**Kick-off: 3 kW servo motor with holding brake, 130 mm flange**

We supply motors to machine builders, who bolt them into machine tools and packaging lines. They keep asking for an AC servo motor with a built-in brake that holds a vertical axis when power goes. We plan 5,000 a year. Shorter, weaker versions will follow on the same flange, so tooling should carry over.

**Performance**
- Rated 3 kW: 14.5 N m continuous at 2,000 rpm, 42 N m peak, 2,500 rpm at most.
- Customers' 220 V drives give 16 A continuously and 48 A for three seconds.
- The brake holds at least 16 N m without power and releases on 24 V DC, plus or minus 10%.
- Position feedback of 17 bits per turn, on 5 V and RS-485.

**Interfaces, fixed by customers' machines**
- Flange 130 mm square, pilot 110 h6 and 6 mm high, four 9 mm holes on a 145 mm circle for M8 screws.
- Shaft 22 h6, ending 57 mm from the mounting face, with a 6 x 6 key and an M6 end thread.
- Existing cable sets: one seven-pin round plug for power, earth and brake, one seven-pin bayonet plug for feedback, both on the same side.

**Loads and life**
- 686 N radial at the middle of the key, with 343 N axial towards the motor.
- Bearings good for 25,000 hours at 2,000 rpm under that load.

**Limits**
- No more than 280 mm behind the mounting face.
- Power connector no more than 130 mm from the shaft axis, cable plug excluded.
- 16 kg at most, so that one fitter can lift it.

**Environment**
- Air up to 40 °C, bolted to a metal machine plate that takes heat. Coolant splash and dust: IP65 with the plugs on.

**Cost**
- Factory cost of 190 euros or less. Processes and suppliers are open.

---

**Torque inside 280 mm**

The rating fits together: 14.5 N m at 2,000 rpm is 3.04 kW. What sizes the motor is torque per ampere. At 16 A I need at least 0.91 N m/A, and at 48 A I still need 42 N m, when the iron is saturating.

I compare two windings. A distributed winding runs smoothly, but its crossing end turns need about 25 mm at each end of the stack. One coil on each tooth stands out only 11.8 mm. The difference, 26 mm, would use up all the length I have left under 280 mm, and tooth coils can be needle wound by machine. I take twelve slots and ten poles.

The stator is 122 mm outside with a 74 mm bore and a 96 mm stack. Shear in the air gap is T/(2πr²L) = 14.5/(2π × 0.037² × 0.096) = 17.6 kPa continuous and 51 kPa at peak. I estimate 0.94 N m/A with hot magnets, so 15 N m at 16 A, and just over 42 N m at 48 A. Both are thin margins and need a dynamometer. The stack is six modules of 16 mm. Five with the same winding would give 12.5 N m at 16 A, which is short.

Each coil has 37 turns of 1.18 mm wire. Each phase has two parallel paths, so a wire carries 8 A, or 7.3 A/mm². A ring-shaped board on the rear coil ends links the coils, which saves hand-joining twenty-four tails.

The rotor carries sixty short magnets, ten round and six along. One magnet size then serves every later stack length. At 2,500 rpm each 7.8 g magnet pulls outward with 0.0078 × 0.034 × 262² = 18 N, or 0.06 MPa on glue that bears several, so it and a 0.2 mm glass band hold easily. The running gap is 0.8 mm. Twelve slots and ten poles cog sixty times a turn, every 6°, so the two rotor halves are staggered by 3°. A single lamination does this: half of them are turned over.

**A frame that can change length**

A one-piece die-cast body would need a new die for every motor length. I use an extruded 6063 housing, sawn to length, between two A380 die castings. Shorter versions then keep the flange, the brake housing and the encoder cover. I choose it for the 190 euros, which have little room for a new die per length.

The housing is shrunk over the stator with 0.2 mm of interference. At 100 °C aluminium has outgrown steel by 11.4e-6 × 80 × 122 = 0.11 mm, which leaves 0.09. With the 4 mm wall at the flats that is 3.3 MPa of pressure, and with friction of 0.15 it holds about 1,100 N m against a peak of 42. A pin only clocks the stack as it goes in.

M5 bolts, four at each end, sit in the housing's ribs outside the O-rings, so they need no seals of their own.

**Shaft and bearings**

The radial load acts 44.5 mm ahead of the front bearing's centre, and the bearings are 198 mm apart. The front one carries 686 × 242.5/198 = 840 N. With the axial load its equivalent load is 0.56 × 840 + 1.9 × 343 = 1,120 N. A 6206 (19.5 kN) then gives about 44,000 h at 2,000 rpm. A 6205 (14 kN) stops near 16,000 h and loses. The front bearing is clamped and takes the axial load. The rear 6204 carries 686 × 44.5/198 = 154 N, so it lasts far longer. It floats against a 130 N wave spring, and an O-ring in its seat resists creep.

The shaft is 42CrMo4, hardened and tempered. I check it at the keyway's inner end, as a plain 18.5 mm round: 34 MPa of shear at 42 N m and 23 MPa of bending, together about 63 MPa. Tripled for the keyway's notch it is about 190 MPa, and this steel endures about 400 MPa in reversed bending.

**Keeping the brake away from the encoder**

Behind the rear bearing the brake would be easy to reach, but its dust and stray flux would be next to the position sensor. I put it between the stator and the rear bearing, with the encoder beyond the bearing. The price is that the brake can only be reached with the rear end off, and the winding board needs a moulded cover against dust.

The brake must hold without power, so springs apply it. Six springs, 5.8 mm compressed at about 25.4 N/mm, give 147 N each and 880 N together. With friction of 0.40 on a mean radius of 39 mm, one friction face holds 13.7 N m, which fails. Two faces hold 27.5 N m, and 16 N m remains down to a friction of about 0.23. The air gap is 0.2 mm, set by three ground spacers. With a hot coil at 21.6 V I estimate a pull of 1,550 N, and release up to a worn gap of 0.39 mm, so I leave out an adjuster.

For feedback, an optical disc needs a clean chamber and careful centring. A magnet on the shaft end facing a sensor chip across 1 mm costs less and tolerates the heat better, so cost decides. A drawn steel cup screens the chip from stray fields.

**Leads and sealing**

Power, earth and brake leads pass from one receptacle through a cast pad. The phase and brake leads enter the housing by a grommeted window. The brake's leads run through a clip and a chute beside the winding board to a small plug under the pad, where the slack lies. The encoder plug is pushed home through the open side of its connector box.

A lip seal closes the shaft. O-rings close the two housing seams and the encoder cover, and flat gaskets close the connectors. Cast lands stop each flat gasket at 0.8 mm from 1.0, so screw torque doesn't set the squeeze.

**Building it without hurting the bearings**

Pressing on a bearing may take about 7.5 kN at the tightest fit, more than I want to pass through the front bearing's balls. So the motor is built round its rotor, whose shaft stands in the press's nest, and the sleeve pushes only on inner rings. The housed stator comes down over the rotor on guides, because the magnets pull sideways.

The brake is closed, gauged and tested on the bench, then fitted in the rear casting. With 24 V on it, the disc is free to find the square hub before the rear bearing meets the shaft. For service, the connector lid comes off first, so that the encoder plug can be pulled, and then four M4 screws free the encoder cover. The brake comes out as a unit, on three more, once the rear end is off. Loosening the four rear bolts lets go of a hanging axis, so the axis must be propped first, and the brake label says so: "Prop a hanging axis before loosening the rear bolts."

**Against the memo**

- 14.5 N m continuous, 42 N m peak, within 16 and 48 A: estimated to hold with thin margins; to be tested.
- 2,500 rpm on 220 V: I estimate 160 V between lines; to be tested.
- Brake: 27.5 N m calculated against 16, met. Release at 21.6 V is to be tested.
- 17 bits per turn on 5 V and RS-485: the sensor chip and its circuit aren't in the model yet and must be chosen. Resolution, and accuracy near the brake, are to be tested.
- Flange (130 square, pilot 110 h6 x 6, four 9 mm holes on 145) and shaft (22 h6 x 57, 6 x 6 key, M6): met. Cable interfaces: seven pins each, on the same side; shells and pin order must be checked against the customers' plugs.
- Shaft load: 190 MPa against 400, met. Bearing life: met for fatigue at 44,000 h against 25,000; grease life in a hot motor is to be tested.
- Length behind the face: 253.5 mm of 280, met. Connector reach: 116 mm of 130 with its dust cap, met.
- Mass: I budgeted 12.5 kg and the pieces add up to about 13.8. That is over my budget but meets the 16 kg.
- IP65: to be tested. The lip seal and flat gaskets are NBR, good for about 100 °C, so they must change to FKM.
- 40 °C air: I estimate 105 °C at the housing and 130 °C in the class F winding. To be tested. Metal that hot burns at a touch, and a cooler housing would cost torque, so the mounting instructions, still to be written, must call for a guard wherever a hand can reach the motor, and a yellow label with the hot-surface sign sits on the housing next to the rating label.
- Shorter versions: castings and magnets carry over, met.
- Cost: not costed; quotes for 5,000 a year must be added up against the 190 euros before release. The sawn housing, shared castings, machine winding and magnetic encoder serve it.

Weak spots still open: the encoder's and brake's small plugs are rated for 105 °C, about what they will see, so they have no margin and must give way to types for 125 °C. There is no temperature sensor in the winding, so the drive must limit the current; we must ask the machine builders whether theirs do, and have no answer yet. In the brake housing, the bolt holes leave only about 1.0 mm of wall to the outside grooves, and the cored ribs without bolts about 1.4 mm. Shallower grooves must thicken both.

design.py (build123d, millimetres) builds the pieces and their assembly, and ends with product, the parts list, where each made piece names the folder of its shop programs. Its other words: bodies: what moves as one, the first standing still; joins: how the copies of a body hold; joints: a tree, each at 0 in the pose drawn; after: joints that move first; flexible: thin and springy; stops: copies that meet at the end of a range; springs: their two ends; cables: drawn only; order: each copy with the way it comes from, and how far; show: about six seconds of the product at work; stands: false if it is held, hung or bolted down; mounted: what a wall, door or bench holds; in_place: wound, tied or threaded where it sits; yearly: how many are made in a year; spec: the ratings, loads, sizes and flows of such a product; drives: what moves each axis; tools: tool points with their payload; tolerances: datums, sizes and fits that matter, by piece. Part 1 of 3:

FILE: design.py
"""AC servo motor with holding brake: 130 mm flange, 3 kW, 220 V, 17-bit magnetic encoder."""

import functools
import math

from build123d import *


# ---------------------------------------------------------------- heights of the main faces
FACE = 253.5  # mounting face
FLANGE_H, HOUSING_L, REAR_L = 15, 139, 58
FRONT_SEAM = FACE - FLANGE_H
REAR_SEAM = FRONT_SEAM - HOUSING_L
REAR_FACE = REAR_SEAM - REAR_L

# ---------------------------------------------------------------- shop standards
STOCK = 0.5  # on cast faces that are machined
LEAD = 0.5  # lead-in chamfer
PILOT_PLAY = 0.04  # on the diameter of a spigot, taken off the spigot
PITCH = {2.5: 0.45, 3: 0.5, 4: 0.7, 5: 0.8, 6: 1.0}
TAP_DRILL = {2.5: 2.05, 3: 2.5, 4: 3.3, 5: 4.2, 6: 5.0}
CLEARANCE = {2.5: 2.7, 3: 3.4, 4: 4.5, 5: 5.5}
DRILL_POINT = 140
GASKET_T, GASKET_GAP = 1.0, 0.8  # free and squeezed
STOP_D, STOP_PLAY = {2.5: 4.6, 3: 5.4}, 0.4  # cast lands that carry a screw's force past its gasket
DOWEL_D = 3

# ---------------------------------------------------------------- section that flange skirt, housing and brake housing share
HALF = 65
FLAT_HALF, GROOVE_W, RIB_OUT = 26.5, 6, 42.5
GROOVE_FLOOR = 60.5
CORNER_R, EDGE_R = 65.5, 1.2  # the corner clears the head of an M8 mounting screw
BOLT_AT = (36, -58.5)  # one of four M5 end bolts, in a pinwheel
BOLT_THREAD = 13.5
BOLT_CORE_R, SPARE_CORE_R, CORE_PIN_DRAFT = 2.55, 3.2, 1.3  # cored holes in the ribs with and without a bolt
FRONT_SPIGOT_D, REAR_SPIGOT_D, SPIGOT_PLAY, SPIGOT_L, RECESS_L = 124, 125, 0.1, 3.5, 4
JOINT_CORD, JOINT_GROOVE_W, JOINT_GROOVE_H = 1, 1.35, 0.8  # O-rings of the two seams

# ---------------------------------------------------------------- front flange: 130 frame, pilot 110 h6, four holes of 9 on PCD 145
PLATE_T, PLATE_CORNER_D, FLANGE_DRAFT = 11, 165, 1.2
PILOT_D, PILOT_H, PILOT_CHAMFER = 110, 6, 1
MOUNT_PCD, MOUNT_D = 145, 9
NOTCH_W, NOTCH_DEPTH = 13, 7
NOTCH_WALL = 2.5
DISH_R, DISH_FLOOR, WEB_UNDER, FLANGE_ROOM_R = 51, 0.5, -4, 61.7
EAR_POCKET, EAR_RIM, WASHER_SEAT_D = 2.5, 2.5, 16.5  # behind each mounting hole, with a flat seat for an M8 washer ISO 7089
FLANGE_RIBS, FLANGE_RIB_W, FRONT_RIB_TOP, REAR_RIB_END = 9, 3, 4, -9.5
SEAL_BORE, SEAL_D, SEAL_W, SEAL_TOP, SEAL_HUB_R = 28, 42, 7, 6, 24.5
LIP_D, LIP_UNDER, RELIEF_D = 41, -3, 54  # the lip lets the spread circlip pass
FRONT_BEARING = (30, 62, 16)  # 6206
FRONT_SHOULDER, FRONT_HUB_R = -4.5, 35.5
BEARING_PROUD = 0.2  # so that the retainer clamps even the narrowest outer ring
FRONT_HUB_END = FRONT_SHOULDER - FRONT_BEARING[2] + BEARING_PROUD
FRONT_BEARING_Z = FACE + FRONT_SHOULDER - FRONT_BEARING[2]
RETAINER_D, RETAINER_T, RETAINER_SCREW_R, RETAINER_THREAD, RETAINER_BOSS_R = 85, 2, 36.5, 9.2, 4
TRIPOD = (90, 210, 330)  # where three screws or pegs stand

# ---------------------------------------------------------------- stator: 12 slots
MODULE_L, MODULES = 16, 6
STACK_L = MODULE_L * MODULES
STACK_Z = 119
STACK_TOP = STACK_Z + STACK_L
SHEET_T = 0.5
SHEETS = round(STACK_L / SHEET_T)
STATOR_D, STATOR_BORE = 122, 74
SHRINK_FIT = 0.2  # the housing goes on at 180 C; at 100 C it still grips with 0.09
SLOTS, TOOTH_W, SHOE_ROOT, SLOT_FLOOR = 12, 10.5, 39.5, 54.4  # the root along the tooth, the floor along the slot
SHOE_TIP, SLOT_MOUTH, SLOT_R = 38.3, 3, 0.8
PEG_R, PEG_HOLE, PEG_D, PEG_L = 56, 3, 2.8, 3
CLOCK_W, CLOCK_DEPTH = 3.2, 3
LINER_T, LINER_LIP, LINER_CUFF, CUFF_PLAY = 0.2, 3.6, 2.4, 0.1  # the cuffs are the creepage path from copper to iron
LINER_L = STACK_L + 2 * LINER_CUFF
WEDGE_W, WEDGE_EDGE, WEDGE_T, WEDGE_PLAY = 8, 0.85, 1.2, 0.04
FORMER_R, FORMER_RING_T, FORMER_BAR_T, FORMER_BAR_R, FORMER_WALL_T = 57.8, 2.5, 4.5, 1.8, 1.6
FORMER_WALL_H, FORMER_WALL_W, WALL_AT, FORMER_GUARD_H, FORMER_GUARD_W, GUARD_AT = 14, 23, 52.5, 9.5, 12.2, 39.9
COIL_FROM, COIL_TO, COIL_GAP = 40, 52.4, 2.6
WIRE_D, TAIL_AT, TAIL_SIDE, TAIL_L = 1.18, 49, 5, 17
BOARD_T = 1.6
RING_BOARD_D, RING_BOARD_BORE, TAIL_HOLE, LEAD_HOLE = 119, 80, 1.5, 2.2
RING_BOARD_Z = STACK_Z - FORMER_WALL_H - BOARD_T
PHASE_PADS = {"U": (-7.2, -55.7), "V": (0, -55.7), "W": (7.2, -55.7)}
TRAY_Z, TRAY_FLOOR, TRAY_WALL, TRAY_LEDGE, TRAY_PLAY, TRAY_DRAFT = REAR_SEAM, 1.5, 1.2, 1, 0.1, 1  # the board cover
CHUTE_AT, CHUTE_R, CHUTE_W, CHUTE_CORNER = -107, 55, 7.5, 0.8  # lets the brake's leads and plug past the board

# ---------------------------------------------------------------- housing
RAW_BORE = 120  # as extruded
PAD_Z, PAD_SCREW_PITCH = 125, 42
PAD_THREAD, PAD_DRILL = 5.2, 6.1
WINDOW_AT, WINDOW_W, WINDOW_H, WINDOW_R = (-3.25, 111.75), 26.5, 14.5, 4.5  # for the leads
GROMMET_WALL, GROMMET_RIM, GROMMET_L, GROMMET_GRIP = 1, 0.8, 3.6, 0.4
EARTH_AT = (15.5, 111)
CLOCK_PIN_AT, PIN_L = (0, 135), 6  # turns the stator's leads to the window as it goes in
CLOCK_PIN_HOLE = DOWEL_D - 0.02  # reamed under size: it opens toward the terminals, so the pin stays tight in a hot housing
BRAKE_SOCKET_AT, BRAKE_SOCKET, BRAKE_PLUG, BRAKE_PLUG_IN = (-12.3, 124), (8, 14, 6.6), (6, 9, 4.5), 4.5  # under the pad; width, length and height

# ---------------------------------------------------------------- rotor: 10 poles
POLES, CORE_R, MAGNET_T, MAGNET_EDGE, MAGNET_PLAY, STAGGER = 10, 32, 4, 2, 0.05, 3  # the play is filled with glue
POLE_RIB_W, POLE_RIB_H, BAND_T = 1.2, 1, 0.2
CORE_BORE, CORE_HOLES, CORE_HOLE_R, CORE_HOLE_D = 36, 5, 25.5, 6
BALANCE_D, BALANCE_T, BALANCE_HOLE_R, BALANCE_HOLE_D = 68, 6, 27.5, 4.5
BALANCE_BORE = CORE_BORE - 0.07  # H7; the ring goes on at 200 C, and is still tight on its seat in a hot rotor

# ---------------------------------------------------------------- brake housing (heights from its rear face)
REAR_DRAFT = 0.7
REAR_ROOM_R, REAR_ROOM_DRAFT, REAR_FLOOR, REAR_CORE_DEPTH = 61.7, 1.4, 3.5, 27.5
REAR_SPARE_AT = (-37, BOLT_AT[1])  # core of a rib without a bolt, set off from the groove that the draft widens
REAR_BEARING = (20, 47, 14)  # 6204
REAR_POCKET, WAVE_H, REAR_HUB_R, BRAKE_SEAT = -7, 1.5, 28, 13
CREEP_CORD, CREEP_GROOVE_Z, CREEP_GROOVE_W, CREEP_GROOVE_DEPTH = 2, 2, 2.5, 1.6  # an O-ring keeps the floating bearing from creeping in its warm seat
REAR_BOSS_R, REAR_BOSS_END, CARRIER_PILOT_D = 27.5, -10, 38
COVER_PILOT_D, COVER_PILOT_H = 70, 3
REAR_RIB_W, REAR_RIB_TOP, BRAKE_BOSS_R, COVER_BOSS_R, SMALL_BOSS_R = 3, 10.5, 5, 4.5, 3.8
BRAKE_THREAD, BRAKE_DRILL, COVER_THREAD, M3_THREAD, DOWEL_DEPTH = 9.1, 10.4, 9.2, 7.2, 4
REAR_BEARING_Z = REAR_FACE + REAR_POCKET + WAVE_H

# ---------------------------------------------------------------- brake: a unit that holds 16 N m at the least, released by 24 V
BRAKE_Z = REAR_FACE + BRAKE_SEAT
BRAKE_D, BRAKE_BORE, BRAKE_H, BRAKE_PILOT_H, BRAKE_PILOT_WALL = 106, 28, 27, 4, 3
COIL_GROOVE, COIL_GROOVE_H = (30, 42), 21
LEAD_SLOT_X, LEAD_SLOT_W, LEAD_SLOT_H = -16, 6, 14.5
CLAMP_FLAT, CLAMP_AT, CLAMP_THREAD = 51.5, (-8, 22.5), 5.2  # seat of the clip that holds the leads
CLAMP_BORE, CLAMP_T, CLAMP_W = 3.2, 0.8, 6
SPRINGS, SPRING_R, SPRING_D, SPRING_WIRE, SPRING_COILS, SPRING_FREE, SPRING_L, POCKET_D = 6, 22.5, 9.5, 1.7, 7, 26.8, 21, 10
BRAKE_SCREW_R, BRAKE_SCREWS, PLATE_SCREWS = 48, (60, 180, 300), (0, 120, 240)  # three fix the unit, three hold it together
PLATE_THREAD, PLATE_SINK_D = 9.4, 9
BRAKE_GAP, ARMATURE_T, DISC_T, LINING_T, COUNTER_T = 0.2, 6, 2.5, 1.5, 5
ARMATURE_BORE, BRAKE_NOTCH, COUNTER_D, COUNTER_BORE = 35, 8.3, 108, 58  # the armature's bore clears the lugs of the hub's circlip, DIN 471
SPACER_D, SPACER_BORE = 8, 4.3
SPACER_L = BRAKE_GAP + ARMATURE_T + DISC_T + 2 * LINING_T  # ground to suit each brake's armature and disc
DISC_D, LINING_BORE, LINING_PLAY, DISC_DRAFT = 86, 70, 0.4, 2.2
SLEEVE_H, SLEEVE_WALL, SLEEVE_LEAD, BROACH_STOCK = 21.5, 4.5, 1.5, 0.25  # so long that the hub is in it before the rear bearing meets the shaft
HUB_SQUARE, HUB_D, HUB_BORE, HUB_L, HUB_PLAY, HUB_LAND, HUB_Z = 36, 46, 25, 20, 0.3, 0.2, 88.5
BOBBIN_H, BOBBIN_WALL, BOBBIN_PLAY, BOBBIN_R, BRAKE_COIL_R = 20.5, 1, 0.1, 0.4, 41.3
GATE_FLAT = 41.4  # a flat on the bobbin's cheeks keeps the gate's vestige off the groove's wall
POLE_FACE = BRAKE_Z + BRAKE_H
DISC_Z = POLE_FACE + BRAKE_GAP + ARMATURE_T
COUNTER_Z = POLE_FACE + SPACER_L
POCKET_FLOOR = BRAKE_H + BRAKE_GAP - SPRING_L
BOBBIN_Z = POLE_FACE - COIL_GROOVE_H

# ---------------------------------------------------------------- shaft: end 22 h6 x 57, key to DIN 6885 A, M6 end thread
SHAFT_D, SHAFT_OUT, OUTPUT_L, TIP_CHAMFER = 22, 57, 50, 1
TIP = FACE + SHAFT_OUT
KEY_TURN = -9
END_THREAD = 20
SHAFT_Z, COLLAR_D, NECK_D, NECK_L = 30, 39, 30, 3
BEARING_FIT, CORE_FIT, HUB_FIT = 0.01, 0.03, -0.02  # k5, r6 and g6
RELIEF_W, RELIEF_DEPTH = 2, 0.25  # grinding reliefs
HOLDER_PILOT_D, HOLDER_PILOT_L, HOLDER_STUD_L, HOLDER_THREAD = 8, 3, 13, 15
# keys: width, height, length, depth of the seat, height of the key's middle
OUTPUT_KEY = (6, 6, 42, 3.5, TIP - 25)
CORE_KEY = (10, 8, 90, 5, STACK_Z + STACK_L / 2)
HUB_KEY = (8, 7, 18, 4, HUB_Z + HUB_L / 2)
OUTPUT_KEY_W, OUTPUT_SEAT_W = OUTPUT_KEY[0] - 0.02, OUTPUT_KEY[0] - 0.04  # 6 h9, which slides into a JS9 hub, in a seat of 6 P9
KEY_END_PLAY, KEY_EDGE, JACK_FROM_END, JACK_SINK_D = 0.1, 0.3, 9.5, 3.8
KEYWAY_OVER, CORE_KEY_PLAY, HUB_KEY_PLAY = 3.3, 0.1, 0.08  # the hub's keyway is broached to 8 D10, the free fit of DIN 6885
# DIN 471 circlips: shaft, groove diameter, thickness, radial width, height of the underside
FRONT_CLIP = (30, 28.6, 1.5, 3.5, FACE + FRONT_SHOULDER)
HUB_CLIP = (25, 23.9, 1.2, 3, HUB_Z - 1.2)
REAR_CLIP = (20, 19, 1.2, 2.6, REAR_BEARING_Z - 1.2)
CLIP_PLAY, CLIP_LAND = 0.1, 2.4

# ---------------------------------------------------------------- encoder
HOLDER_D, HOLDER_H, HOLDER_FLATS, HOLDER_FLAT_H, HOLDER_RELIEF_D = 16, 8, 13, 4, 4.5
SENSE_MAGNET_D, SENSE_MAGNET_H, GLUE_GAP = 10, 3, 0.06
SENSOR_GAP, SENSOR_H = 1, 1.2
CARRIER_Z = REAR_FACE + REAR_BOSS_END
ENCODER_BOARD_TOP = SHAFT_Z - HOLDER_H - SENSOR_GAP - SENSOR_H
CARRIER_D, CARRIER_T, CARRIER_BORE, CARRIER_RING_D, CARRIER_PILOT_H, CARRIER_RIM = 67, 3, 30, 46, 2, 1.2
CARRIER_H = CARRIER_Z - ENCODER_BOARD_TOP
CARRIER_SCREW_R, BOARD_SCREW_R, BOARD_THREAD, ENCODER_BOARD_D, BOARD_PLAY = 29.5, 18, 7.2, 43, 0.2
SCREEN_T, SCREEN_BORE, SCREEN_DEPTH, SCREEN_BEND = 0.8, 47, 18.2, 2.4
TONGUE_W, TONGUE_END, TONGUE_R, RIM_GAP = 14, 31.4, 1.5, 15  # the board's tongue carries the header out of the screen, into the connector box
SCREEN_NOTCH_W, SCREEN_NOTCH_H, SCREEN_NOTCH_R = 16, 12, 2
HEADER_Y, HEADER_MOUTH, HEADER_W, HEADER_L, HEADER_H = -28, 2.4, 10.75, 4.05, 4.25  # JST GH, five ways
PLUG_W, PLUG_L, PLUG_H, PLUG_IN, PLUG_PITCH = 7.5, 5.7, 3, 3, 1.25

# ---------------------------------------------------------------- encoder cover and its receptacle
COVER_D, COVER_DRAFT, COVER_EDGE_R = 76, 1, 1.5
COVER_FLOOR = 3
COVER_CORD, COVER_GROOVE_W, COVER_GROOVE_H = 1.5, 2, 1.15
EAR_W, EAR_L, EAR_T, EAR_R, COVER_SCREW_PITCH = 85, 53, 8, 5.5, (74, 42)
DOWEL_AT, DOWEL_BOSS_R, DOWEL_BOSS_H = (-22.5, -34), 4, 11
DOWEL_CLEARANCE, DOWEL_CLEARANCE_L = 3.3, 5  # the pilot centres the cover; the dowel only clocks it, in a drilled hole with play
BOX_W, BOX_H = 40, 39
BOX_ROOM, BOX_BOSS_R, BOX_ROOM_L = 32, 4.2, 36
LID_W, LID_T, LID_R, LID_SCREW_PITCH = 39, 3, 1.5, 30.5
BOX_FACE = HALF - LID_T - GASKET_GAP
LID_Z = BOX_H / 2
SOCKET_W, SOCKET_T, SOCKET_R, SOCKET_SCREW_PITCH = 26, 2.5, 3, 20.5
SOCKET_SHELL, SOCKET_BORE, SOCKET_H, SOCKET_COLLAR, SOCKET_PIN_R = 18, 15, 14, 20, 3.5
LID_HOLE, SOCKET_CUPS, SOCKET_GASKET = 14.5, 9, (15.4, 23.4)
LID_BOSS_H, LID_BOSS_R, SOCKET_THREAD, SOCKET_DRILL = 3, 2.5, 4.3, 5.1  # keeps the receptacle's screw holes blind

# ---------------------------------------------------------------- power receptacle, its pad and cap, labels
PAD_W, PAD_H, PAD_R, PAD_DRAFT = 50, 26, 4, 1
PAD_ROOM, PAD_BOSS_R, PAD_ROOM_DRAFT = 43.6, 4.5, 1.9
POWER_FLANGE_T, POWER_SHELL, POWER_H = 3, 36, 21
POWER_BORE, POWER_PIN_R, POWER_CUPS = 30, 8.5, 9
POWER_Y = HALF + PAD_H + 2 * GASKET_GAP
CAP_D, CAP_SKIRT, CAP_TOP, CAP_GROOVE, CAP_GROOVE_H, TAB_W, TAB_REACH = 40, 12, 2.4, (13.3, 15.7), 0.8, 8, 25.5
CAP_EDGE_R, TAB_R, TAB_BLEND = 1.5, 2, 2.5
CAP_GRIP = 0.9  # under the shell's diameter
LABEL_T = 0.2
RATING_LABEL, BRAKE_LABEL = (50, 30, 1, 167.5), (34, 21, 3, 60)  # width, height, corner, height of the middle
HEAT_LABEL_R, HEAT_LABEL_CORNER, HEAT_LABEL_Z = 15, 2, 200  # a triangle, between the rating label and the flange
LUG_T, LUG_D, LUG_HOLE, WASHER_T = 0.8, 8, 4.3, 0.5

DOWN = (Align.CENTER, Align.CENTER, Align.MAX)
UP = (Align.CENTER, Align.CENTER, Align.MIN)


# ================================================================ sketches and cutters that several pieces use
def tan(degrees):
    return math.tan(math.radians(degrees))


def turn(point, degrees):
    c, s = math.cos(math.radians(degrees)), math.sin(math.radians(degrees))
    return (point[0] * c - point[1] * s, point[0] * s + point[1] * c)


def around(radius, angles):
    return [turn((radius, 0), angle) for angle in angles]


def spaced(count, first=0):
    return [first + k * 360 / count for k in range(count)]


def corners(x_pitch, y_pitch=None):
    return [(sx * x_pitch / 2, sy * (y_pitch or x_pitch) / 2) for sx, sy in ((1, 1), (-1, 1), (-1, -1), (1, -1))]


BOLTS = [turn(BOLT_AT, angle) for angle in spaced(4)]
SPARE_RIBS = [(-x, y) for x, y in BOLTS]
REAR_SPARE_RIBS = [turn(REAR_SPARE_AT, angle) for angle in spaced(4)]
MOUNT_HOLES = around(MOUNT_PCD / 2, spaced(4, 45))


def outline(points, plane=Plane.XZ):
    """A closed sketch through (a, b) or (a, b, corner radius); on Plane.XZ that is (radius, height)."""
    area = sum(p[0] * q[1] - q[0] * p[1] for p, q in zip(points, [*points[1:], points[0]]))
    points = points if area > 0 else points[::-1]
    with BuildSketch(plane) as sketch:
        Polygon(*[p[:2] for p in points], align=None)
        for p in points:
            if len(p) == 3:
                fillet(sketch.vertices().sort_by_distance((p[0], p[1], 0))[0], p[2])
    return sketch.sketch


def ring_outline(bore, outside, height, lead=0):
    r, big = bore / 2, outside / 2
    if not lead:
        return outline([(r, 0), (big, 0), (big, height), (r, height)])
    return outline([(r + lead, 0), (big - lead, 0), (big, lead), (big, height - lead), (big - lead, height), (r + lead, height), (r, height - lead), (r, lead)])


def drill_depth(size, thread):
    return thread + 3 * PITCH[size]


def point_length(d):
    return d / 2 / tan(DRILL_POINT / 2)


@functools.cache
def tapped_hole(size, thread, drilled=None):
    """A blind tapped hole from z = 0 downward, with the drill's point."""
    r, deep = TAP_DRILL[size] / 2, drilled or drill_depth(size, thread)
    with BuildPart() as hole:
        revolve(outline([(0, 0), (size / 2, 0), (size / 2, -thread), (r, -thread), (r, -deep), (0, -deep - point_length(2 * r))]), Axis.Z)
    return hole.part


@functools.cache
def dowel_hole():
    """Reamed for the dowel, with room for air and chips under it."""
    r, pilot, reamed = DOWEL_D / 2, DOWEL_D / 2 - 0.1, DOWEL_DEPTH + LEAD
    with BuildPart() as hole:
        revolve(outline([(0, 0), (r, 0), (r, -reamed), (pilot, -reamed), (pilot, -reamed - 1), (0, -reamed - 1 - point_length(2 * pilot))]), Axis.Z)
    return hole.part


def blind_hole(d, depth):
    """Drilled from z = 0 downward, with the drill's point."""
    with BuildPart() as hole:
        revolve(outline([(0, 0), (d / 2, 0), (d / 2, -depth), (0, -depth - point_length(d))]), Axis.Z)
    return hole.part


def from_below(points, z):
    return [Location((x, y, z), (180, 0, 0)) for x, y in points]


def on_side(distance, z, x=0):
    """On the connector side: local z points out of the motor, local y up."""
    return Location((x, -distance, z), (90, 0, 0))


def drafted(sketch, length, angle):
    """A prism from z = 0 upward that narrows by the draft angle."""
    with BuildPart() as prism:
        extrude(sketch, amount=length)
        draft(prism.faces().filter_by(Plane.XY, reverse=True), Plane.XY, angle)
    return prism.part


def hanging(z):
    return Location((0, 0, z), (180, 0, 0))


def rib_cores(depth, spares):
    """Pins that core the eight ribs, from z = 0 upward."""
    with BuildPart() as pins:
        for places, radius in ((BOLTS, BOLT_CORE_R), (spares, SPARE_CORE_R)):
            with Locations(places):
                Cone(radius, radius - depth * tan(CORE_PIN_DRAFT), depth, align=UP)
    return pins.part


def rounded_square(width, length, corner):
    with BuildSketch() as sketch:
        RectangleRounded(width, length, corner)
    return sketch.sketch


@functools.cache
def frame_section(half=HALF, z=0):
    with BuildSketch(Plane.XY.offset(z)) as section:
        Circle(CORNER_R)
        Rectangle(2 * half, 2 * RIB_OUT)
        Rectangle(2 * RIB_OUT, 2 * half)
        Rectangle(2 * half, 2 * half, mode=Mode.INTERSECT)
        with PolarLocations(half, 4):
            with Locations((0, FLAT_HALF + GROOVE_W / 2), (0, -FLAT_HALF - GROOVE_W / 2)):
                Rectangle(2 * (half - GROOVE_FLOOR), GROOVE_W, mode=Mode.SUBTRACT)
        fillet(section.vertices(), EDGE_R)
    return section.sketch


def room_with_bosses(width, pitch, boss_r):
    """A square opening with a screw boss in each corner."""
    with BuildSketch() as room:
        Rectangle(width, width)
        with Locations(corners(pitch)):
            Circle(boss_r, mode=Mode.SUBTRACT)
        fillet(room.vertices(), 1.5)
    return room.sketch


def seam_recess(spigot_d, face, inward):
    """Cuts a casting's seam face, the recess for the housing's spigot and the O-ring's groove."""
    r, groove_r, inner = spigot_d / 2, spigot_d / 2 + JOINT_GROOVE_W, FLANGE_ROOM_R - 2
    steps = [(inner, -1), (PLATE_CORNER_D / 2, -1), (PLATE_CORNER_D / 2, 0), (groove_r, 0), (groove_r, JOINT_GROOVE_H), (r, JOINT_GROOVE_H), (r, RECESS_L), (inner, RECESS_L)]
    return outline([(radius, face + inward * depth) for radius, depth in steps])


# ================================================================ frame
def flange_plate():
    with BuildSketch() as square:
        Rectangle(2 * HALF, 2 * HALF)
        Circle(PLATE_CORNER_D / 2, mode=Mode.INTERSECT)
    with BuildPart() as plate:
        with Locations(hanging(STOCK)):
            add(drafted(square.sketch, FLANGE_H + 2 * STOCK, FLANGE_DRAFT))
    return plate.part


def bolt_notches():
    """Each bolt's head lies in a notch that is open to the side."""
    with BuildSketch() as notch:
        with Locations((BOLT_AT[0], NOTCH_W - BOLT_AT[1])):
            SlotCenterToCenter(2 * NOTCH_W, NOTCH_W + LEAD, rotation=90)
    with BuildPart() as notches:
        with PolarLocations(0, 4):
            with Locations(hanging(STOCK)):
                add(drafted(notch.sketch, NOTCH_DEPTH + STOCK, 2.5))
    return notches.part


def notch_wall():
    """Parts a bolt's notch from the inside of the motor."""
    r, foot = NOTCH_W / 2 + NOTCH_WALL, -NOTCH_DEPTH - NOTCH_WALL
    with BuildPart() as wall:
        with Locations((*BOLT_AT, foot)):
            Cone(r - 0.3, r + 0.1, WEB_UNDER + 1 - foot, align=UP)
        Cylinder(FRONT_SPIGOT_D / 2, 2 * FLANGE_H, mode=Mode.INTERSECT)
    return wall.part


def ear_pocket():
    start = RIB_OUT - EAR_RIM
    with BuildSketch() as pocket:
        with Locations((start, start)):
            Rectangle(HALF - RIB_OUT, HALF - RIB_OUT, align=(Align.MIN, Align.MIN))
        Circle(PLATE_CORNER_D / 2 - EAR_RIM, mode=Mode.INTERSECT)
        fillet(pocket.vertices(), 1.5)
    return drafted(pocket.sketch, EAR_POCKET, 8)


def rib(inner, outer, width, height):
    """Along +x, standing on z = 0."""
    with BuildSketch() as foot:
        with Locations(((inner + outer) / 2, 0)):
            Rectangle(outer - inner, width + height * tan(3))
    return drafted(foot.sketch, height, 3)


def hole_lead(size, thread):
    """The pin that cores a lead for a tapped hole, from the cast face downward."""
    r, depth = TAP_DRILL[size] / 2 - 0.25, thread + STOCK
    with BuildPart() as pin:
        Cone(r - depth * tan(2), r, depth, align=DOWN)
    return pin.part


@functools.cache
def flange_casting():
    """The front flange as it leaves the die; z = 0 is the mounting face."""
    bearing_r, hub_end, seam = FRONT_BEARING[1] / 2 - STOCK, FRONT_HUB_END - STOCK, -FLANGE_H - STOCK
    ear = EAR_POCKET - PLATE_T
    with BuildPart() as envelope:  # below the plate the skirt has the housing's section
        with Locations((0, 0, -PLATE_T)):
            Cylinder(PLATE_CORNER_D, FLANGE_H, align=UP)
            with PolarLocations(0, len(MOUNT_HOLES)):
                add(ear_pocket(), mode=Mode.SUBTRACT)
        with Locations(hanging(ear)):
            add(drafted(frame_section(HALF + 5), ear - seam, FLANGE_DRAFT))
        with Locations([(x, y, ear) for x, y in MOUNT_HOLES]):
            Cone(WASHER_SEAT_D / 2 + (ear - seam) * tan(2), WASHER_SEAT_D / 2, ear - seam, align=DOWN, mode=Mode.SUBTRACT)
    with BuildPart() as casting:
        add(flange_plate())
        add(envelope.part, mode=Mode.INTERSECT)
        # pilot ring, seal hub and bearing hub
        top = PILOT_H + STOCK
        revolve(outline([(0, DISH_FLOOR - 1), (PILOT_D / 2 + 0.7, DISH_FLOOR - 1), (PILOT_D / 2 + 0.4, top), (DISH_R, top), (DISH_R - 0.5, DISH_FLOOR, 1.5),
                         (SEAL_HUB_R + 0.5, DISH_FLOOR, 1.5), (SEAL_HUB_R, SEAL_TOP + STOCK), (0, SEAL_TOP + STOCK)]), Axis.Z)
        revolve(outline([(0, seam), (0, hub_end), (FRONT_HUB_R, hub_end), (FRONT_HUB_R + 0.2, seam)]), Axis.Z)
        revolve(outline([(FRONT_HUB_R + 0.2, seam), (FLANGE_ROOM_R, seam), (FLANGE_ROOM_R - 0.55, WEB_UNDER, 1), (FRONT_HUB_R + 0.7, WEB_UNDER, 1.5)]), Axis.Z, mode=Mode.SUBTRACT)
        with PolarLocations(0, len(BOLTS)):
            add(notch_wall())
        add(bolt_notches(), mode=Mode.SUBTRACT)
        # ribs on both sides of the web, bosses for the retainer's screws
        with PolarLocations(0, FLANGE_RIBS, TRIPOD[0]):
            with Locations(Location((0, 0, DISH_FLOOR - 1), (0, 0, 180 / FLANGE_RIBS))):
                add(rib(SEAL_HUB_R - 2, DISH_R + 1.5, FLANGE_RIB_W, FRONT_RIB_TOP - DISH_FLOOR + 1))
            with Locations(hanging(WEB_UNDER + 1)):
                add(rib(FRONT_HUB_R - 2, FLANGE_ROOM_R + 1, FLANGE_RIB_W, WEB_UNDER + 1 - REAR_RIB_END))
        with Locations([(x, y, hub_end) for x, y in around(RETAINER_SCREW_R, TRIPOD)]):
            Cone(RETAINER_BOSS_R, RETAINER_BOSS_R + 0.7, WEB_UNDER + 1 - hub_end, align=UP)
        # cored bore and mounting holes
        revolve(outline([(0, top), (SEAL_D / 2 - STOCK, top), (LIP_D / 2 - STOCK, LIP_UNDER - STOCK), (RELIEF_D / 2 - 0.8, LIP_UNDER - STOCK), (RELIEF_D / 2 - STOCK, FRONT_SHOULDER - STOCK),
                         (bearing_r - 0.6, FRONT_SHOULDER - STOCK, 0.8), (bearing_r, hub_end), (0, hub_end)]), Axis.Z, mode=Mode.SUBTRACT)
        with Locations([(x, y, -PLATE_T) for x, y in MOUNT_HOLES]):
            Cone(MOUNT_D / 2 - 0.3, MOUNT_D / 2 - 0.8, PLATE_T + STOCK, align=UP, mode=Mode.SUBTRACT)
        with Locations(from_below(around(RETAINER_SCREW_R, TRIPOD), hub_end)):
            add(hole_lead(4, RETAINER_THREAD - 2), mode=Mode.SUBTRACT)
        with Locations((0, 0, seam)):
            add(rib_cores(WEB_UNDER - seam, SPARE_RIBS), mode=Mode.SUBTRACT)
    return casting.part


def make_front_flange():
    pilot, bearing, seal, lip, relief = PILOT_D / 2, FRONT_BEARING[1] / 2, SEAL_D / 2, LIP_D / 2, RELIEF_D / 2
    far, seal_floor = PLATE_CORNER_D / 2 + 1, SEAL_TOP - SEAL_W
    with BuildPart() as flange:
        add(flange_casting())
        # mounting face and pilot
        revolve(outline([(far, 0), (pilot, 0), (pilot, PILOT_H - PILOT_CHAMFER), (pilot - PILOT_CHAMFER, PILOT_H), (DISH_R - 2, PILOT_H), (DISH_R - 2, PILOT_H + 1), (far, PILOT_H + 1)]), Axis.Z, mode=Mode.SUBTRACT)
        # seal bore, lip and bearing seat
        revolve(outline([(0, PILOT_H + 1), (SEAL_HUB_R + 2, PILOT_H + 1), (SEAL_HUB_R + 2, SEAL_TOP), (seal + LEAD, SEAL_TOP), (seal, SEAL_TOP - LEAD), (seal, seal_floor), (lip, seal_floor),
                         (lip, LIP_UNDER), (relief, LIP_UNDER), (relief, FRONT_SHOULDER), (bearing, FRONT_SHOULDER), (bearing, FRONT_HUB_END + LEAD), (bearing + LEAD, FRONT_HUB_END),
                         (pilot, FRONT_HUB_END), (pilot, FRONT_HUB_END - 1), (0, FRONT_HUB_END - 1)]), Axis.Z, mode=Mode.SUBTRACT)
        revolve(seam_recess(FRONT_SPIGOT_D, -FLANGE_H, 1), Axis.Z, mode=Mode.SUBTRACT)
        with Locations(MOUNT_HOLES):
            Hole(MOUNT_D / 2)
        with Locations(BOLTS):
            Hole(CLEARANCE[5] / 2)
        with Locations(from_below(around(RETAINER_SCREW_R, TRIPOD), FRONT_HUB_END)):
            add(tapped_hole(4, RETAINER_THREAD), mode=Mode.SUBTRACT)
    return flange.part


def window(grown=0):
    return rounded_square(WINDOW_W + 2 * grown, WINDOW_H + 2 * grown, WINDOW_R + grown)


def make_housing():
    """z = 0 is the rear seam."""
    bore, raw, far = STATOR_D / 2, RAW_BORE / 2, PLATE_CORNER_D / 2
    with BuildPart() as housing:
        extrude(frame_section(z=-SPIGOT_L), amount=HOUSING_L + 2 * SPIGOT_L)
        for seam, out, spigot_d in ((0, -1, REAR_SPIGOT_D), (HOUSING_L, 1, FRONT_SPIGOT_D)):
            end, spigot = seam + out * SPIGOT_L, (spigot_d - SPIGOT_PLAY) / 2
            revolve(outline([(far, seam), (spigot, seam), (spigot, end - out * LEAD), (spigot - LEAD, end), (far, end)]), Axis.Z, mode=Mode.SUBTRACT)
        # the stator's seat ends at a shoulder
        shoulder = STACK_TOP - REAR_SEAM
        revolve(outline([(0, -SPIGOT_L), (bore + 0.3, -SPIGOT_L), (bore, 1 - SPIGOT_L), (bore, shoulder), (raw, shoulder), (raw, HOUSING_L + SPIGOT_L), (0, HOUSING_L + SPIGOT_L)]), Axis.Z, mode=Mode.SUBTRACT)
        with Locations(*from_below(BOLTS, 0), *[(x, y, HOUSING_L) for x, y in BOLTS]):
            add(tapped_hole(5, BOLT_THREAD), mode=Mode.SUBTRACT)
        # under the pad: lead window, pad screws, earth screw and the stator's pin
        with BuildSketch(Plane.XZ.offset(HALF)):
            with Locations((WINDOW_AT[0], WINDOW_AT[1] - REAR_SEAM)):
                add(window())
            with Locations((EARTH_AT[0], EARTH_AT[1] - REAR_SEAM)):
                Circle(4 / 2)
            with Locations((CLOCK_PIN_AT[0], CLOCK_PIN_AT[1] - REAR_SEAM)):
                Circle(CLOCK_PIN_HOLE / 2)
        extrude(amount=-10, mode=Mode.SUBTRACT)
        with Locations([on_side(HALF, PAD_Z - REAR_SEAM + z, x) for x, z in corners(PAD_SCREW_PITCH)]):
            add(tapped_hole(3, PAD_THREAD, PAD_DRILL), mode=Mode.SUBTRACT)
    return housing.part


def make_lead_grommet():
    """Lines the housing's window; z = 0 lies on the housing's side."""
    with BuildPart() as grommet:
        extrude(window(GROMMET_RIM), amount=GROMMET_RIM)
        with Locations(hanging(0)):
            add(drafted(window(GROMMET_GRIP / 2), GROMMET_L, 3))
        with Locations((0, 0, -GROMMET_L)):
            add(drafted(window(-GROMMET_WALL), GROMMET_L + GROMMET_RIM, 1), mode=Mode.SUBTRACT)
    return grommet.part


def upper_rib_cores():
    return rib_cores(REAR_CORE_DEPTH, REAR_SPARE_RIBS).mirror(Plane.XY.offset((REAR_L + STOCK) / 2))


@functools.cache
def rear_casting():
    """The brake housing as it leaves the die; z = 0 is its rear face."""
    top, seat, end, bearing_r = REAR_L + STOCK, BRAKE_SEAT + STOCK, REAR_BOSS_END - STOCK, REAR_BEARING[1] / 2 - STOCK
    floor_r = REAR_ROOM_R - (top - REAR_FLOOR) * tan(REAR_ROOM_DRAFT)
    with BuildPart() as casting:
        with Locations(hanging(top)):
            add(drafted(frame_section(), top + STOCK, REAR_DRAFT))
        with Locations((0, 0, -STOCK)):
            add(rib_cores(REAR_CORE_DEPTH, REAR_SPARE_RIBS), mode=Mode.SUBTRACT)
        add(upper_rib_cores(), mode=Mode.SUBTRACT)
        # pilot for the cover and the boss that carries the encoder
        pilot = COVER_PILOT_D / 2 + STOCK
        revolve(outline([(0, 0), (pilot + 0.15, 0), (pilot, -COVER_PILOT_H), (REAR_BOSS_R + 0.3, -COVER_PILOT_H, 1), (REAR_BOSS_R, end), (0, end)]), Axis.Z)
        with Locations([(x, y, end) for x, y in around(CARRIER_SCREW_R, TRIPOD)]):
            Cone(SMALL_BOSS_R, SMALL_BOSS_R + 0.4, -end, align=UP)
        # room for the brake, round the bearing hub
        revolve(outline([(0, top), (REAR_ROOM_R, top), (floor_r, REAR_FLOOR, 2), (REAR_HUB_R + 0.6, REAR_FLOOR, 1.5), (REAR_HUB_R, seat), (0, seat)]), Axis.Z, mode=Mode.SUBTRACT)
        with PolarLocations(0, 2 * len(BRAKE_SCREWS)):
            with Locations((0, 0, REAR_FLOOR - 1)):
                add(rib(REAR_HUB_R - 2, REAR_ROOM_R + 1, REAR_RIB_W, REAR_RIB_TOP - REAR_FLOOR + 1))
        for places, radius, height in ((around(BRAKE_SCREW_R, BRAKE_SCREWS), BRAKE_BOSS_R, seat), (corners(*COVER_SCREW_PITCH), COVER_BOSS_R, seat), ([DOWEL_AT], SMALL_BOSS_R, 2 * DOWEL_DEPTH)):
            with Locations([(x, y, 0) for x, y in places]):
                Cone(radius + height * tan(3), radius, height, align=UP)
        with Locations([(x, y, seat) for x, y in around(BRAKE_SCREW_R, BRAKE_SCREWS)]):
            add(hole_lead(4, BRAKE_THREAD - 2), mode=Mode.SUBTRACT)
        revolve(outline([(0, seat), (bearing_r, seat), (bearing_r - 0.7, REAR_POCKET + STOCK, 0.8), (CARRIER_PILOT_D / 2 - 0.9, REAR_POCKET + STOCK), (CARRIER_PILOT_D / 2 - STOCK, end), (0, end)]), Axis.Z, mode=Mode.SUBTRACT)
    return casting.part


def make_brake_housing():
    bearing, hole, pilot, far = REAR_BEARING[1] / 2, CARRIER_PILOT_D / 2, (COVER_PILOT_D - PILOT_PLAY) / 2, PLATE_CORNER_D / 2
    seat_r = BRAKE_SCREW_R + BRAKE_BOSS_R + 1
    with BuildPart() as housing:
        add(rear_casting())
        revolve(seam_recess(REAR_SPIGOT_D, REAR_L, -1), Axis.Z, mode=Mode.SUBTRACT)
        # brake seat, bearing seat, encoder seat, cover pilot and rear face
        revolve(outline([(0, BRAKE_SEAT + 1), (seat_r, BRAKE_SEAT + 1), (seat_r, BRAKE_SEAT), (bearing + LEAD, BRAKE_SEAT), (bearing, BRAKE_SEAT - LEAD), (bearing, REAR_POCKET), (hole, REAR_POCKET),
                         (hole, REAR_BOSS_END), (pilot - LEAD, REAR_BOSS_END), (pilot - LEAD, -COVER_PILOT_H), (pilot, LEAD - COVER_PILOT_H), (pilot, 0), (far, 0),
                         (far, REAR_BOSS_END - 1), (0, REAR_BOSS_END - 1)]), Axis.Z, mode=Mode.SUBTRACT)
        with Locations(BOLTS):
            Hole(CLEARANCE[5] / 2)
        with Locations([(x, y, BRAKE_SEAT) for x, y in around(BRAKE_SCREW_R, BRAKE_SCREWS)]):
            add(tapped_hole(4, BRAKE_THREAD, BRAKE_DRILL), mode=Mode.SUBTRACT)
        with Locations((0, 0, CREEP_GROOVE_Z)):
            Cylinder(bearing + CREEP_GROOVE_DEPTH, CREEP_GROOVE_W, align=UP, mode=Mode.SUBTRACT)
        with Locations(from_below(corners(*COVER_SCREW_PITCH), 0)):
            add(tapped_hole(4, COVER_THREAD), mode=Mode.SUBTRACT)
        with Locations(from_below(around(CARRIER_SCREW_R, TRIPOD), REAR_BOSS_END)):
            add(tapped_hole(3, M3_THREAD), mode=Mode.SUBTRACT)
        with Locations(from_below([DOWEL_AT], 0)):
            add(dowel_hole(), mode=Mode.SUBTRACT)
    return housing.part


def cover_room():
    top, r = REAR_FACE + STOCK, COVER_PILOT_D / 2 - 0.4
    with BuildPart() as room:
        revolve(outline([(0, top), (r, top), (r - (top - COVER_FLOOR) * tan(1.5), COVER_FLOOR, 1), (0, COVER_FLOOR)]), Axis.Z)
    return room.part


def box_room():
    with BuildPart() as room:
        with Locations(on_side(BOX_FACE + STOCK, LID_Z) * hanging(0)):
            add(drafted(room_with_bosses(BOX_ROOM, LID_SCREW_PITCH, BOX_BOSS_R), BOX_ROOM_L, 1.6))
    return room.part


@functools.cache
def cover_casting():
    """The encoder cover as it leaves the die; z = 0 is its outer end."""
    top, foot = REAR_FACE + STOCK, BOX_W / 2 - BOX_H * tan(COVER_DRAFT)
    with BuildPart() as casting:
        revolve(outline([(0, 0), (COVER_D / 2 - top * tan(COVER_DRAFT), 0, COVER_EDGE_R), (COVER_D / 2, top), (0, top)]), Axis.Z)
        with Locations(hanging(top)):
            add(drafted(rounded_square(EAR_W, EAR_L, EAR_R), EAR_T + STOCK, 2))
        # the dowel's boss, and a blank one opposite on which the dowel stops a cover that is turned round
        with Locations((*DOWEL_AT, top), (*turn(DOWEL_AT, 180), top)):
            Cone(DOWEL_BOSS_R - 0.3, DOWEL_BOSS_R + 0.1, DOWEL_BOSS_H + STOCK, align=DOWN)
        # connector box
        extrude(outline([(-foot, 0, COVER_EDGE_R), (foot, 0, COVER_EDGE_R), (BOX_W / 2, BOX_H), (-BOX_W / 2, BOX_H)], Plane.XZ.offset(BOX_FACE + STOCK)), amount=-BOX_ROOM_L)
        add(cover_room(), mode=Mode.SUBTRACT)
        add(box_room(), mode=Mode.SUBTRACT)
    return casting.part


def make_encoder_cover():
    pilot, floor = COVER_PILOT_D / 2, REAR_FACE - COVER_PILOT_H - LEAD
    with BuildPart() as cover:
        add(cover_casting())
        revolve(outline([(0, floor), (pilot, floor), (pilot, REAR_FACE - COVER_GROOVE_H), (pilot + COVER_GROOVE_W, REAR_FACE - COVER_GROOVE_H), (pilot + COVER_GROOVE_W, REAR_FACE),
                         (HALF, REAR_FACE), (HALF, REAR_FACE + 1), (0, REAR_FACE + 1)]), Axis.Z, mode=Mode.SUBTRACT)
        split(bisect_by=Plane.XZ.offset(BOX_FACE), keep=Keep.BOTTOM)
        with Locations(corners(*COVER_SCREW_PITCH)):
            Hole(CLEARANCE[4] / 2)
        with Locations((*DOWEL_AT, REAR_FACE)):
            add(blind_hole(DOWEL_CLEARANCE, DOWEL_CLEARANCE_L), mode=Mode.SUBTRACT)
        with Locations([on_side(BOX_FACE, LID_Z + z, x) for x, z in corners(LID_SCREW_PITCH)]):
            add(tapped_hole(3, M3_THREAD), mode=Mode.SUBTRACT)
    return cover.part


def gasket_stops(pitch, screw):
    """Four lands from z = 0 upward, as high as the squeezed gasket."""
    with BuildPart() as stops:
        with Locations(corners(pitch)):
            Cone(STOP_D[screw] / 2, STOP_D[screw] / 2 - 0.1, GASKET_GAP, align=UP)
    return stops.part


def lid_core():
    with BuildPart() as core:
        with Locations((0, 0, -LID_BOSS_H)):
            Cone(LID_HOLE / 2, LID_HOLE / 2 + 0.4, LID_BOSS_H + LID_T, align=UP)
    return core.part


def lid_casting():
    """z = 0 lies on the lid gasket."""
    boss_w = SOCKET_SCREW_PITCH + 2 * LID_BOSS_R
    with BuildPart() as casting:
        add(drafted(rounded_square(LID_W, LID_W, LID_R), LID_T, 3))
        with Locations((0, 0, LID_T)):
            add(gasket_stops(SOCKET_SCREW_PITCH, 2.5))
        with Locations(hanging(0)):
            add(gasket_stops(LID_SCREW_PITCH, 3))
            add(drafted(rounded_square(boss_w, boss_w, LID_BOSS_R), LID_BOSS_H, 4))
        add(lid_core(), mode=Mode.SUBTRACT)
    return casting.part


def make_connector_lid():
    with BuildPart() as lid:
        add(lid_casting())
        with Locations(corners(LID_SCREW_PITCH)):
            Hole(CLEARANCE[3] / 2)
        with Locations([(x, y, LID_T + GASKET_GAP) for x, y in corners(SOCKET_SCREW_PITCH)]):
            add(tapped_hole(2.5, SOCKET_THREAD, SOCKET_DRILL), mode=Mode.SUBTRACT)
    return lid.part


def pad_casting():
    spread = PAD_H * tan(PAD_DRAFT)
    with BuildPart() as casting:
        add(drafted(rounded_square(PAD_W + 2 * spread, PAD_W + 2 * spread, PAD_R + spread), PAD_H, PAD_DRAFT))
        add(drafted(room_with_bosses(PAD_ROOM, PAD_SCREW_PITCH, PAD_BOSS_R), PAD_H, PAD_ROOM_DRAFT), mode=Mode.SUBTRACT)
        with Locations((0, 0, PAD_H), hanging(0)):
            add(gasket_stops(PAD_SCREW_PITCH, 3))
    return casting.part


def make_connector_pad():
    with BuildPart() as pad:
        add(pad_casting())
        with Locations(corners(PAD_SCREW_PITCH)):
            Hole(CLEARANCE[3] / 2)
    return pad.part


def gasket(width, corner, opening, pitch):
    with BuildPart() as sheet:
        with BuildSketch():
            RectangleRounded(width, width, corner)
            add(opening, mode=Mode.SUBTRACT)
            with Locations(corners(pitch)):
                Circle((STOP_D[3] + STOP_PLAY) / 2, mode=Mode.SUBTRACT)
        extrude(amount=GASKET_T)
    return sheet.part


def make_pad_gasket():
    return gasket(PAD_W, PAD_R, room_with_bosses(PAD_ROOM, PAD_SCREW_PITCH, PAD_BOSS_R + 0.3), PAD_SCREW_PITCH)


def make_lid_gasket():
    return gasket(LID_W, LID_R, room_with_bosses(BOX_ROOM, LID_SCREW_PITCH, BOX_BOSS_R + 0.25), LID_SCREW_PITCH)


def make_socket_gasket():
    with BuildPart() as ring:
        revolve(ring_outline(*SOCKET_GASKET, GASKET_T), Axis.Z)
    return ring.part


def cap_tab():
    """The pull tab, blended into the cap's rim."""
    r = CAP_D / 2 - CAP_EDGE_R / 3
    with BuildSketch() as tab:
        Circle(r)
        Rectangle(TAB_W, TAB_REACH, align=(Align.CENTER, Align.MIN))
        fillet([v for v in tab.vertices() if 0 < v.Y < r], TAB_BLEND)
        fillet(tab.vertices().group_by(Axis.Y)[-1], TAB_R)
        Circle(CAP_GROOVE[1] + 1, mode=Mode.SUBTRACT)
        Rectangle(2 * TAB_W, TAB_REACH, align=(Align.CENTER, Align.MIN), mode=Mode.INTERSECT)
    return tab.sketch


def make_dust_cap():
    """z = 0 is the face that lies on the receptacle's rim."""
    r, grip, (groove_in, groove_out) = CAP_D / 2, (POWER_SHELL - CAP_GRIP) / 2, CAP_GROOVE
    with BuildPart() as cap:
        revolve(outline([(0, 0), (grip, 0), (grip + 0.11, 1 - CAP_SKIRT), (grip + CAP_GRIP, -CAP_SKIRT), (r - 0.2, -CAP_SKIRT), (r, 0), (r - 0.1, CAP_TOP, CAP_EDGE_R),
                         (groove_out, CAP_TOP), (groove_out - 0.4, CAP_TOP - CAP_GROOVE_H), (groove_in + 0.4, CAP_TOP - CAP_GROOVE_H), (groove_in, CAP_TOP), (0, CAP_TOP)]), Axis.Z)
        extrude(cap_tab(), amount=CAP_TOP)
    return cap.part

def label(width, height, corner, _):
    with BuildPart() as film:
        extrude(rounded_square(width, height, corner), amount=LABEL_T)
    return film.part


def make_rating_label():
    return label(*RATING_LABEL)


def make_brake_label():
    return label(*BRAKE_LABEL)


def make_heat_label():
    """The triangle of the hot-surface sign, point up."""
    with BuildPart() as film:
        extrude(outline([(*turn((0, HEAT_LABEL_R), angle), HEAT_LABEL_CORNER) for angle in spaced(3)], Plane.XY), amount=LABEL_T)
    return film.part


def make_bearing_retainer():
    with BuildPart() as retainer:
        with BuildSketch():
            Circle(RETAINER_D / 2)
            Circle(RELIEF_D / 2, mode=Mode.SUBTRACT)
            with Locations(around(RETAINER_SCREW_R, TRIPOD)):
                Circle(CLEARANCE[4] / 2, mode=Mode.SUBTRACT)
        extrude(amount=RETAINER_T)
    return retainer.part


# ================================================================ stator (origins on the axis, a tooth along +x)
HALF_SLOT = 180 / SLOTS


def slot_corners():
    """One side of a slot that lies along +x: shoe tip, shoe root and floor corner."""
    root = turn((SHOE_ROOT, TOOTH_W / 2), -HALF_SLOT)
    return [(SHOE_TIP, -SLOT_MOUTH / 2), root, (SLOT_FLOOR, root[1] - (SLOT_FLOOR - root[0]) * tan(HALF_SLOT))]


def slot_outline():
    tip, root, corner = slot_corners()
    side = [(STATOR_BORE / 2 - 2, tip[1]), tip, (*root, SLOT_R), (*corner, SLOT_R)]
    return [*side, *[(p[0], -p[1], *p[2:]) for p in side[::-1]]]


def make_stator_lamination():
    outside = (STATOR_D + SHRINK_FIT) / 2
    slot = outline(slot_outline(), Plane.XY)
    with BuildPart() as lamination:
        with BuildSketch():
            Circle(outside)
            Circle(STATOR_BORE / 2, mode=Mode.SUBTRACT)
            with PolarLocations(0, SLOTS, HALF_SLOT):
                add(slot, mode=Mode.SUBTRACT)
            with Locations(around(PEG_R, TRIPOD)):
                Circle(PEG_HOLE / 2, mode=Mode.SUBTRACT)
            with Locations((0, -STATOR_D / 2)):
                Rectangle(CLOCK_W, 2 * CLOCK_DEPTH, mode=Mode.SUBTRACT)
        extrude(amount=SHEET_T)
    return lamination.part


def liner_path():
    """The liner's outside, from lip to lip."""
    tip, root, corner = slot_corners()
    share = LINER_LIP / math.dist(tip, root)
    side = [(root[0] + (tip[0] - root[0]) * share, root[1] + (tip[1] - root[1]) * share), root, corner]
    return [*side, *[(x, -y) for x, y in side[::-1]]]


def make_slot_liner():
    with BuildPart() as liner:
        with BuildSketch():
            with BuildLine():
                FilletPolyline(*liner_path(), radius=SLOT_R)
                offset(amount=LINER_T, side=Side.LEFT)
            make_face()
        extrude(amount=LINER_L, dir=(0, 0, 1))
    return liner.part


def wedge_outline():
    """The head lies on both lips of the liner and shuts the slot; the web parts the slot's two coils."""
    tip, root, _ = slot_corners()
    slope, mouth, edge, web = (root[0] - tip[0]) / (tip[1] - root[1]), SLOT_MOUTH / 2, WEDGE_W / 2, WEDGE_T / 2
    face = tip[0] + (LINER_T + WEDGE_PLAY) * math.hypot(1, slope)
    wing = face + slope * (edge - mouth)
    side = [(face, mouth), (wing, edge), (wing + WEDGE_EDGE, edge), (face + WEDGE_T, web), (SLOT_FLOOR - LINER_T - WEDGE_PLAY, web)]
    return [*[(x, -y) for x, y in side], *side[::-1]]


def make_slot_wedge():
    with BuildPart() as wedge:
        extrude(outline(wedge_outline(), Plane.XY), amount=LINER_L)
    return wedge.part


def make_coil_former():
    """z = 0 lies on the stack's end; the liners' cuffs stand up between its spokes."""
    bar_w, guard_back = TOOTH_W + 2 * LINER_T, GUARD_AT - FORMER_WALL_T
    with BuildPart() as tooth:
        extrude(outline([(-bar_w / 2, FORMER_RING_T), (bar_w / 2, FORMER_RING_T), (bar_w / 2, FORMER_BAR_T, FORMER_BAR_R), (-bar_w / 2, FORMER_BAR_T, FORMER_BAR_R)], Plane.YZ.offset(guard_back + 0.5)), amount=WALL_AT - guard_back)
        for at, width, height in ((guard_back, FORMER_GUARD_W, FORMER_GUARD_H), (WALL_AT, FORMER_WALL_W, FORMER_WALL_H)):
            with BuildSketch(Plane.XY.offset(FORMER_RING_T)):
                with Locations((at + FORMER_WALL_T / 2, 0)):
                    Rectangle(FORMER_WALL_T, width)
            extrude(amount=height - FORMER_RING_T, taper=0.8)
    with BuildPart() as former:
        with BuildSketch():
            Circle(FORMER_R)
            RegularPolygon(SLOT_FLOOR + CUFF_PLAY, SLOTS, major_radius=False, mode=Mode.SUBTRACT)
            with PolarLocations(guard_back, SLOTS):
                Rectangle(PEG_R + PEG_D / 2 - guard_back, TOOTH_W - 2 * CUFF_PLAY, align=(Align.MIN, Align.CENTER))
            with PolarLocations((COIL_FROM + COIL_TO) / 2, SLOTS):
                RectangleRounded(COIL_TO - COIL_FROM - 1, TOOTH_W - 2 * (CUFF_PLAY + FORMER_WALL_T), 1.5, mode=Mode.SUBTRACT)
        extrude(amount=FORMER_RING_T)
        with PolarLocations(0, SLOTS):
            add(tooth.part)
        with Locations(around(PEG_R, TRIPOD)):
            Cone(PEG_D / 2 - 0.1, PEG_D / 2, PEG_L, align=DOWN)
    return former.part


def make_stator_coil():
    """z = 0 is the stack's rear end."""
    # 37 turns, wound in opposite senses on neighbouring teeth, drawn as the room that they fill
    bar_w, bar_l = TOOTH_W + 2 * LINER_T, STACK_L + 2 * FORMER_BAR_T
    with BuildPart() as coil:
        for at in (COIL_FROM, COIL_TO):
            build = at * tan(HALF_SLOT) - COIL_GAP / 2 - bar_w / 2
            with BuildSketch(Plane.YZ.offset(at)):
                with Locations((0, STACK_L / 2)):
                    RectangleRounded(bar_w + 2 * build, bar_l + 2 * build, FORMER_BAR_R + build)
        loft(ruled=True)
        with BuildSketch(Plane.YZ):
            with Locations((0, STACK_L / 2)):
                RectangleRounded(bar_w, bar_l, FORMER_BAR_R)
        extrude(amount=SLOT_FLOOR, mode=Mode.SUBTRACT)
        with Locations((TAIL_AT, -TAIL_SIDE, -TAIL_L), (TAIL_AT, TAIL_SIDE, -TAIL_L)):
            Cylinder(WIRE_D / 2, TAIL_L - 2 * FORMER_BAR_T, align=UP)
    return coil.part


TAILS = [turn((TAIL_AT, side), angle) for angle in spaced(SLOTS) for side in (-TAIL_SIDE, TAIL_SIDE)]


def chute(grown=0):
    """The way for the brake's leads, open to the housing's bore."""
    with BuildSketch() as way:
        with PolarLocations(CHUTE_R - grown, 1, CHUTE_AT):
            RectangleRounded(2 * CHUTE_W, CHUTE_W + 2 * grown, CHUTE_CORNER + grown, align=(Align.MIN, Align.CENTER))
    return way.sketch


def ring_board_outline():
    with BuildSketch() as board:
        Circle(RING_BOARD_D / 2)
        Circle(RING_BOARD_BORE / 2, mode=Mode.SUBTRACT)
        add(chute(TRAY_WALL + TRAY_PLAY), mode=Mode.SUBTRACT)
    return board.sketch


def make_winding_board():
    with BuildPart() as board:
        extrude(ring_board_outline(), amount=BOARD_T)
        with Locations(TAILS):
            Hole(TAIL_HOLE / 2)
        with Locations(*PHASE_PADS.values()):
            Hole(LEAD_HOLE / 2)
    return board.part


def make_board_cover():
    """A tray that shuts the board's solder side off from the housing and the brake's dust; z = 0 is its underside."""
    ledge = RING_BOARD_Z - TRAY_Z
    top, lean = ledge + BOARD_T, tan(TRAY_DRAFT)
    rims = []
    for edge, out in ((RING_BOARD_D / 2, 1), (RING_BOARD_BORE / 2, -1)):
        steps = [(TRAY_PLAY + TRAY_WALL, 0), (TRAY_PLAY + TRAY_WALL - top * lean, top), (TRAY_PLAY + BOARD_T * lean, top), (TRAY_PLAY, ledge), (-TRAY_LEDGE, ledge),
                 (-TRAY_LEDGE - (ledge - TRAY_FLOOR) * lean, TRAY_FLOOR)]
        rims.append([(edge + out * step, z) for step, z in steps])
    with BuildPart() as cover:
        add(drafted(chute(TRAY_WALL), top, TRAY_DRAFT))
        revolve(outline([(0, 0), *rims[0][:2], (0, top)]), Axis.Z, mode=Mode.INTERSECT)
        revolve(outline([*rims[0], *rims[1][::-1]]), Axis.Z)
        with Locations((0, 0, top)):
            add(drafted(chute(top * lean), top, TRAY_DRAFT).mirror(Plane.XY), mode=Mode.SUBTRACT)
    return cover.part


# ================================================================ rotor
def shaft_steps():
    """Diameter and upper end of each step, from the rear; the collar is the largest."""
    return [(REAR_BEARING[0] + BEARING_FIT, REAR_BEARING_Z + REAR_BEARING[2]), (HUB_BORE + HUB_FIT, HUB_Z + HUB_L), (NECK_D, HUB_Z + HUB_L + NECK_L), (CORE_BORE + CORE_FIT, STACK_TOP + BALANCE_T),
            (COLLAR_D, FRONT_BEARING_Z), (FRONT_BEARING[0] + BEARING_FIT, FRONT_CLIP[4] + FRONT_CLIP[2] + CLIP_PLAY + CLIP_LAND), (SEAL_BORE, TIP - OUTPUT_L), (SHAFT_D, TIP)]


def shaft_grooves():
    """Bottom diameter, lower edge and width of the circlip grooves and grinding reliefs."""
    steps = shaft_steps()
    clips = [(REAR_CLIP, -CLIP_PLAY), (HUB_CLIP, -CLIP_PLAY), (FRONT_CLIP, 0)]
    reliefs = [(steps[k][0], steps[k][1] - RELIEF_W) for k in (0, 1, 3)] + [(steps[k][0], steps[k - 1][1]) for k in (5, 7)]
    return [(clip[1], clip[4] + shift, clip[2] + CLIP_PLAY) for clip, shift in clips] + [(round(d) - 2 * RELIEF_DEPTH, z, RELIEF_W) for d, z in reliefs]


def shaft_profile():
    """(radius, height over the rear end), with a lead-in on every step."""
    steps, points, start = shaft_steps(), [], SHAFT_Z
    collar = max(range(len(steps)), key=lambda k: steps[k][0])
    for k, (d, end) in enumerate(steps):
        r, lead = d / 2, TIP_CHAMFER if k >= len(steps) - 2 else LEAD
        points += [(r - LEAD, start), (r, start + LEAD)] if k <= collar else [(r, start)]
        points += [(r, end - lead), (r - lead, end)] if k >= collar else [(r, end)]
        start = end
    return [(r, z - SHAFT_Z) for r, z in points]
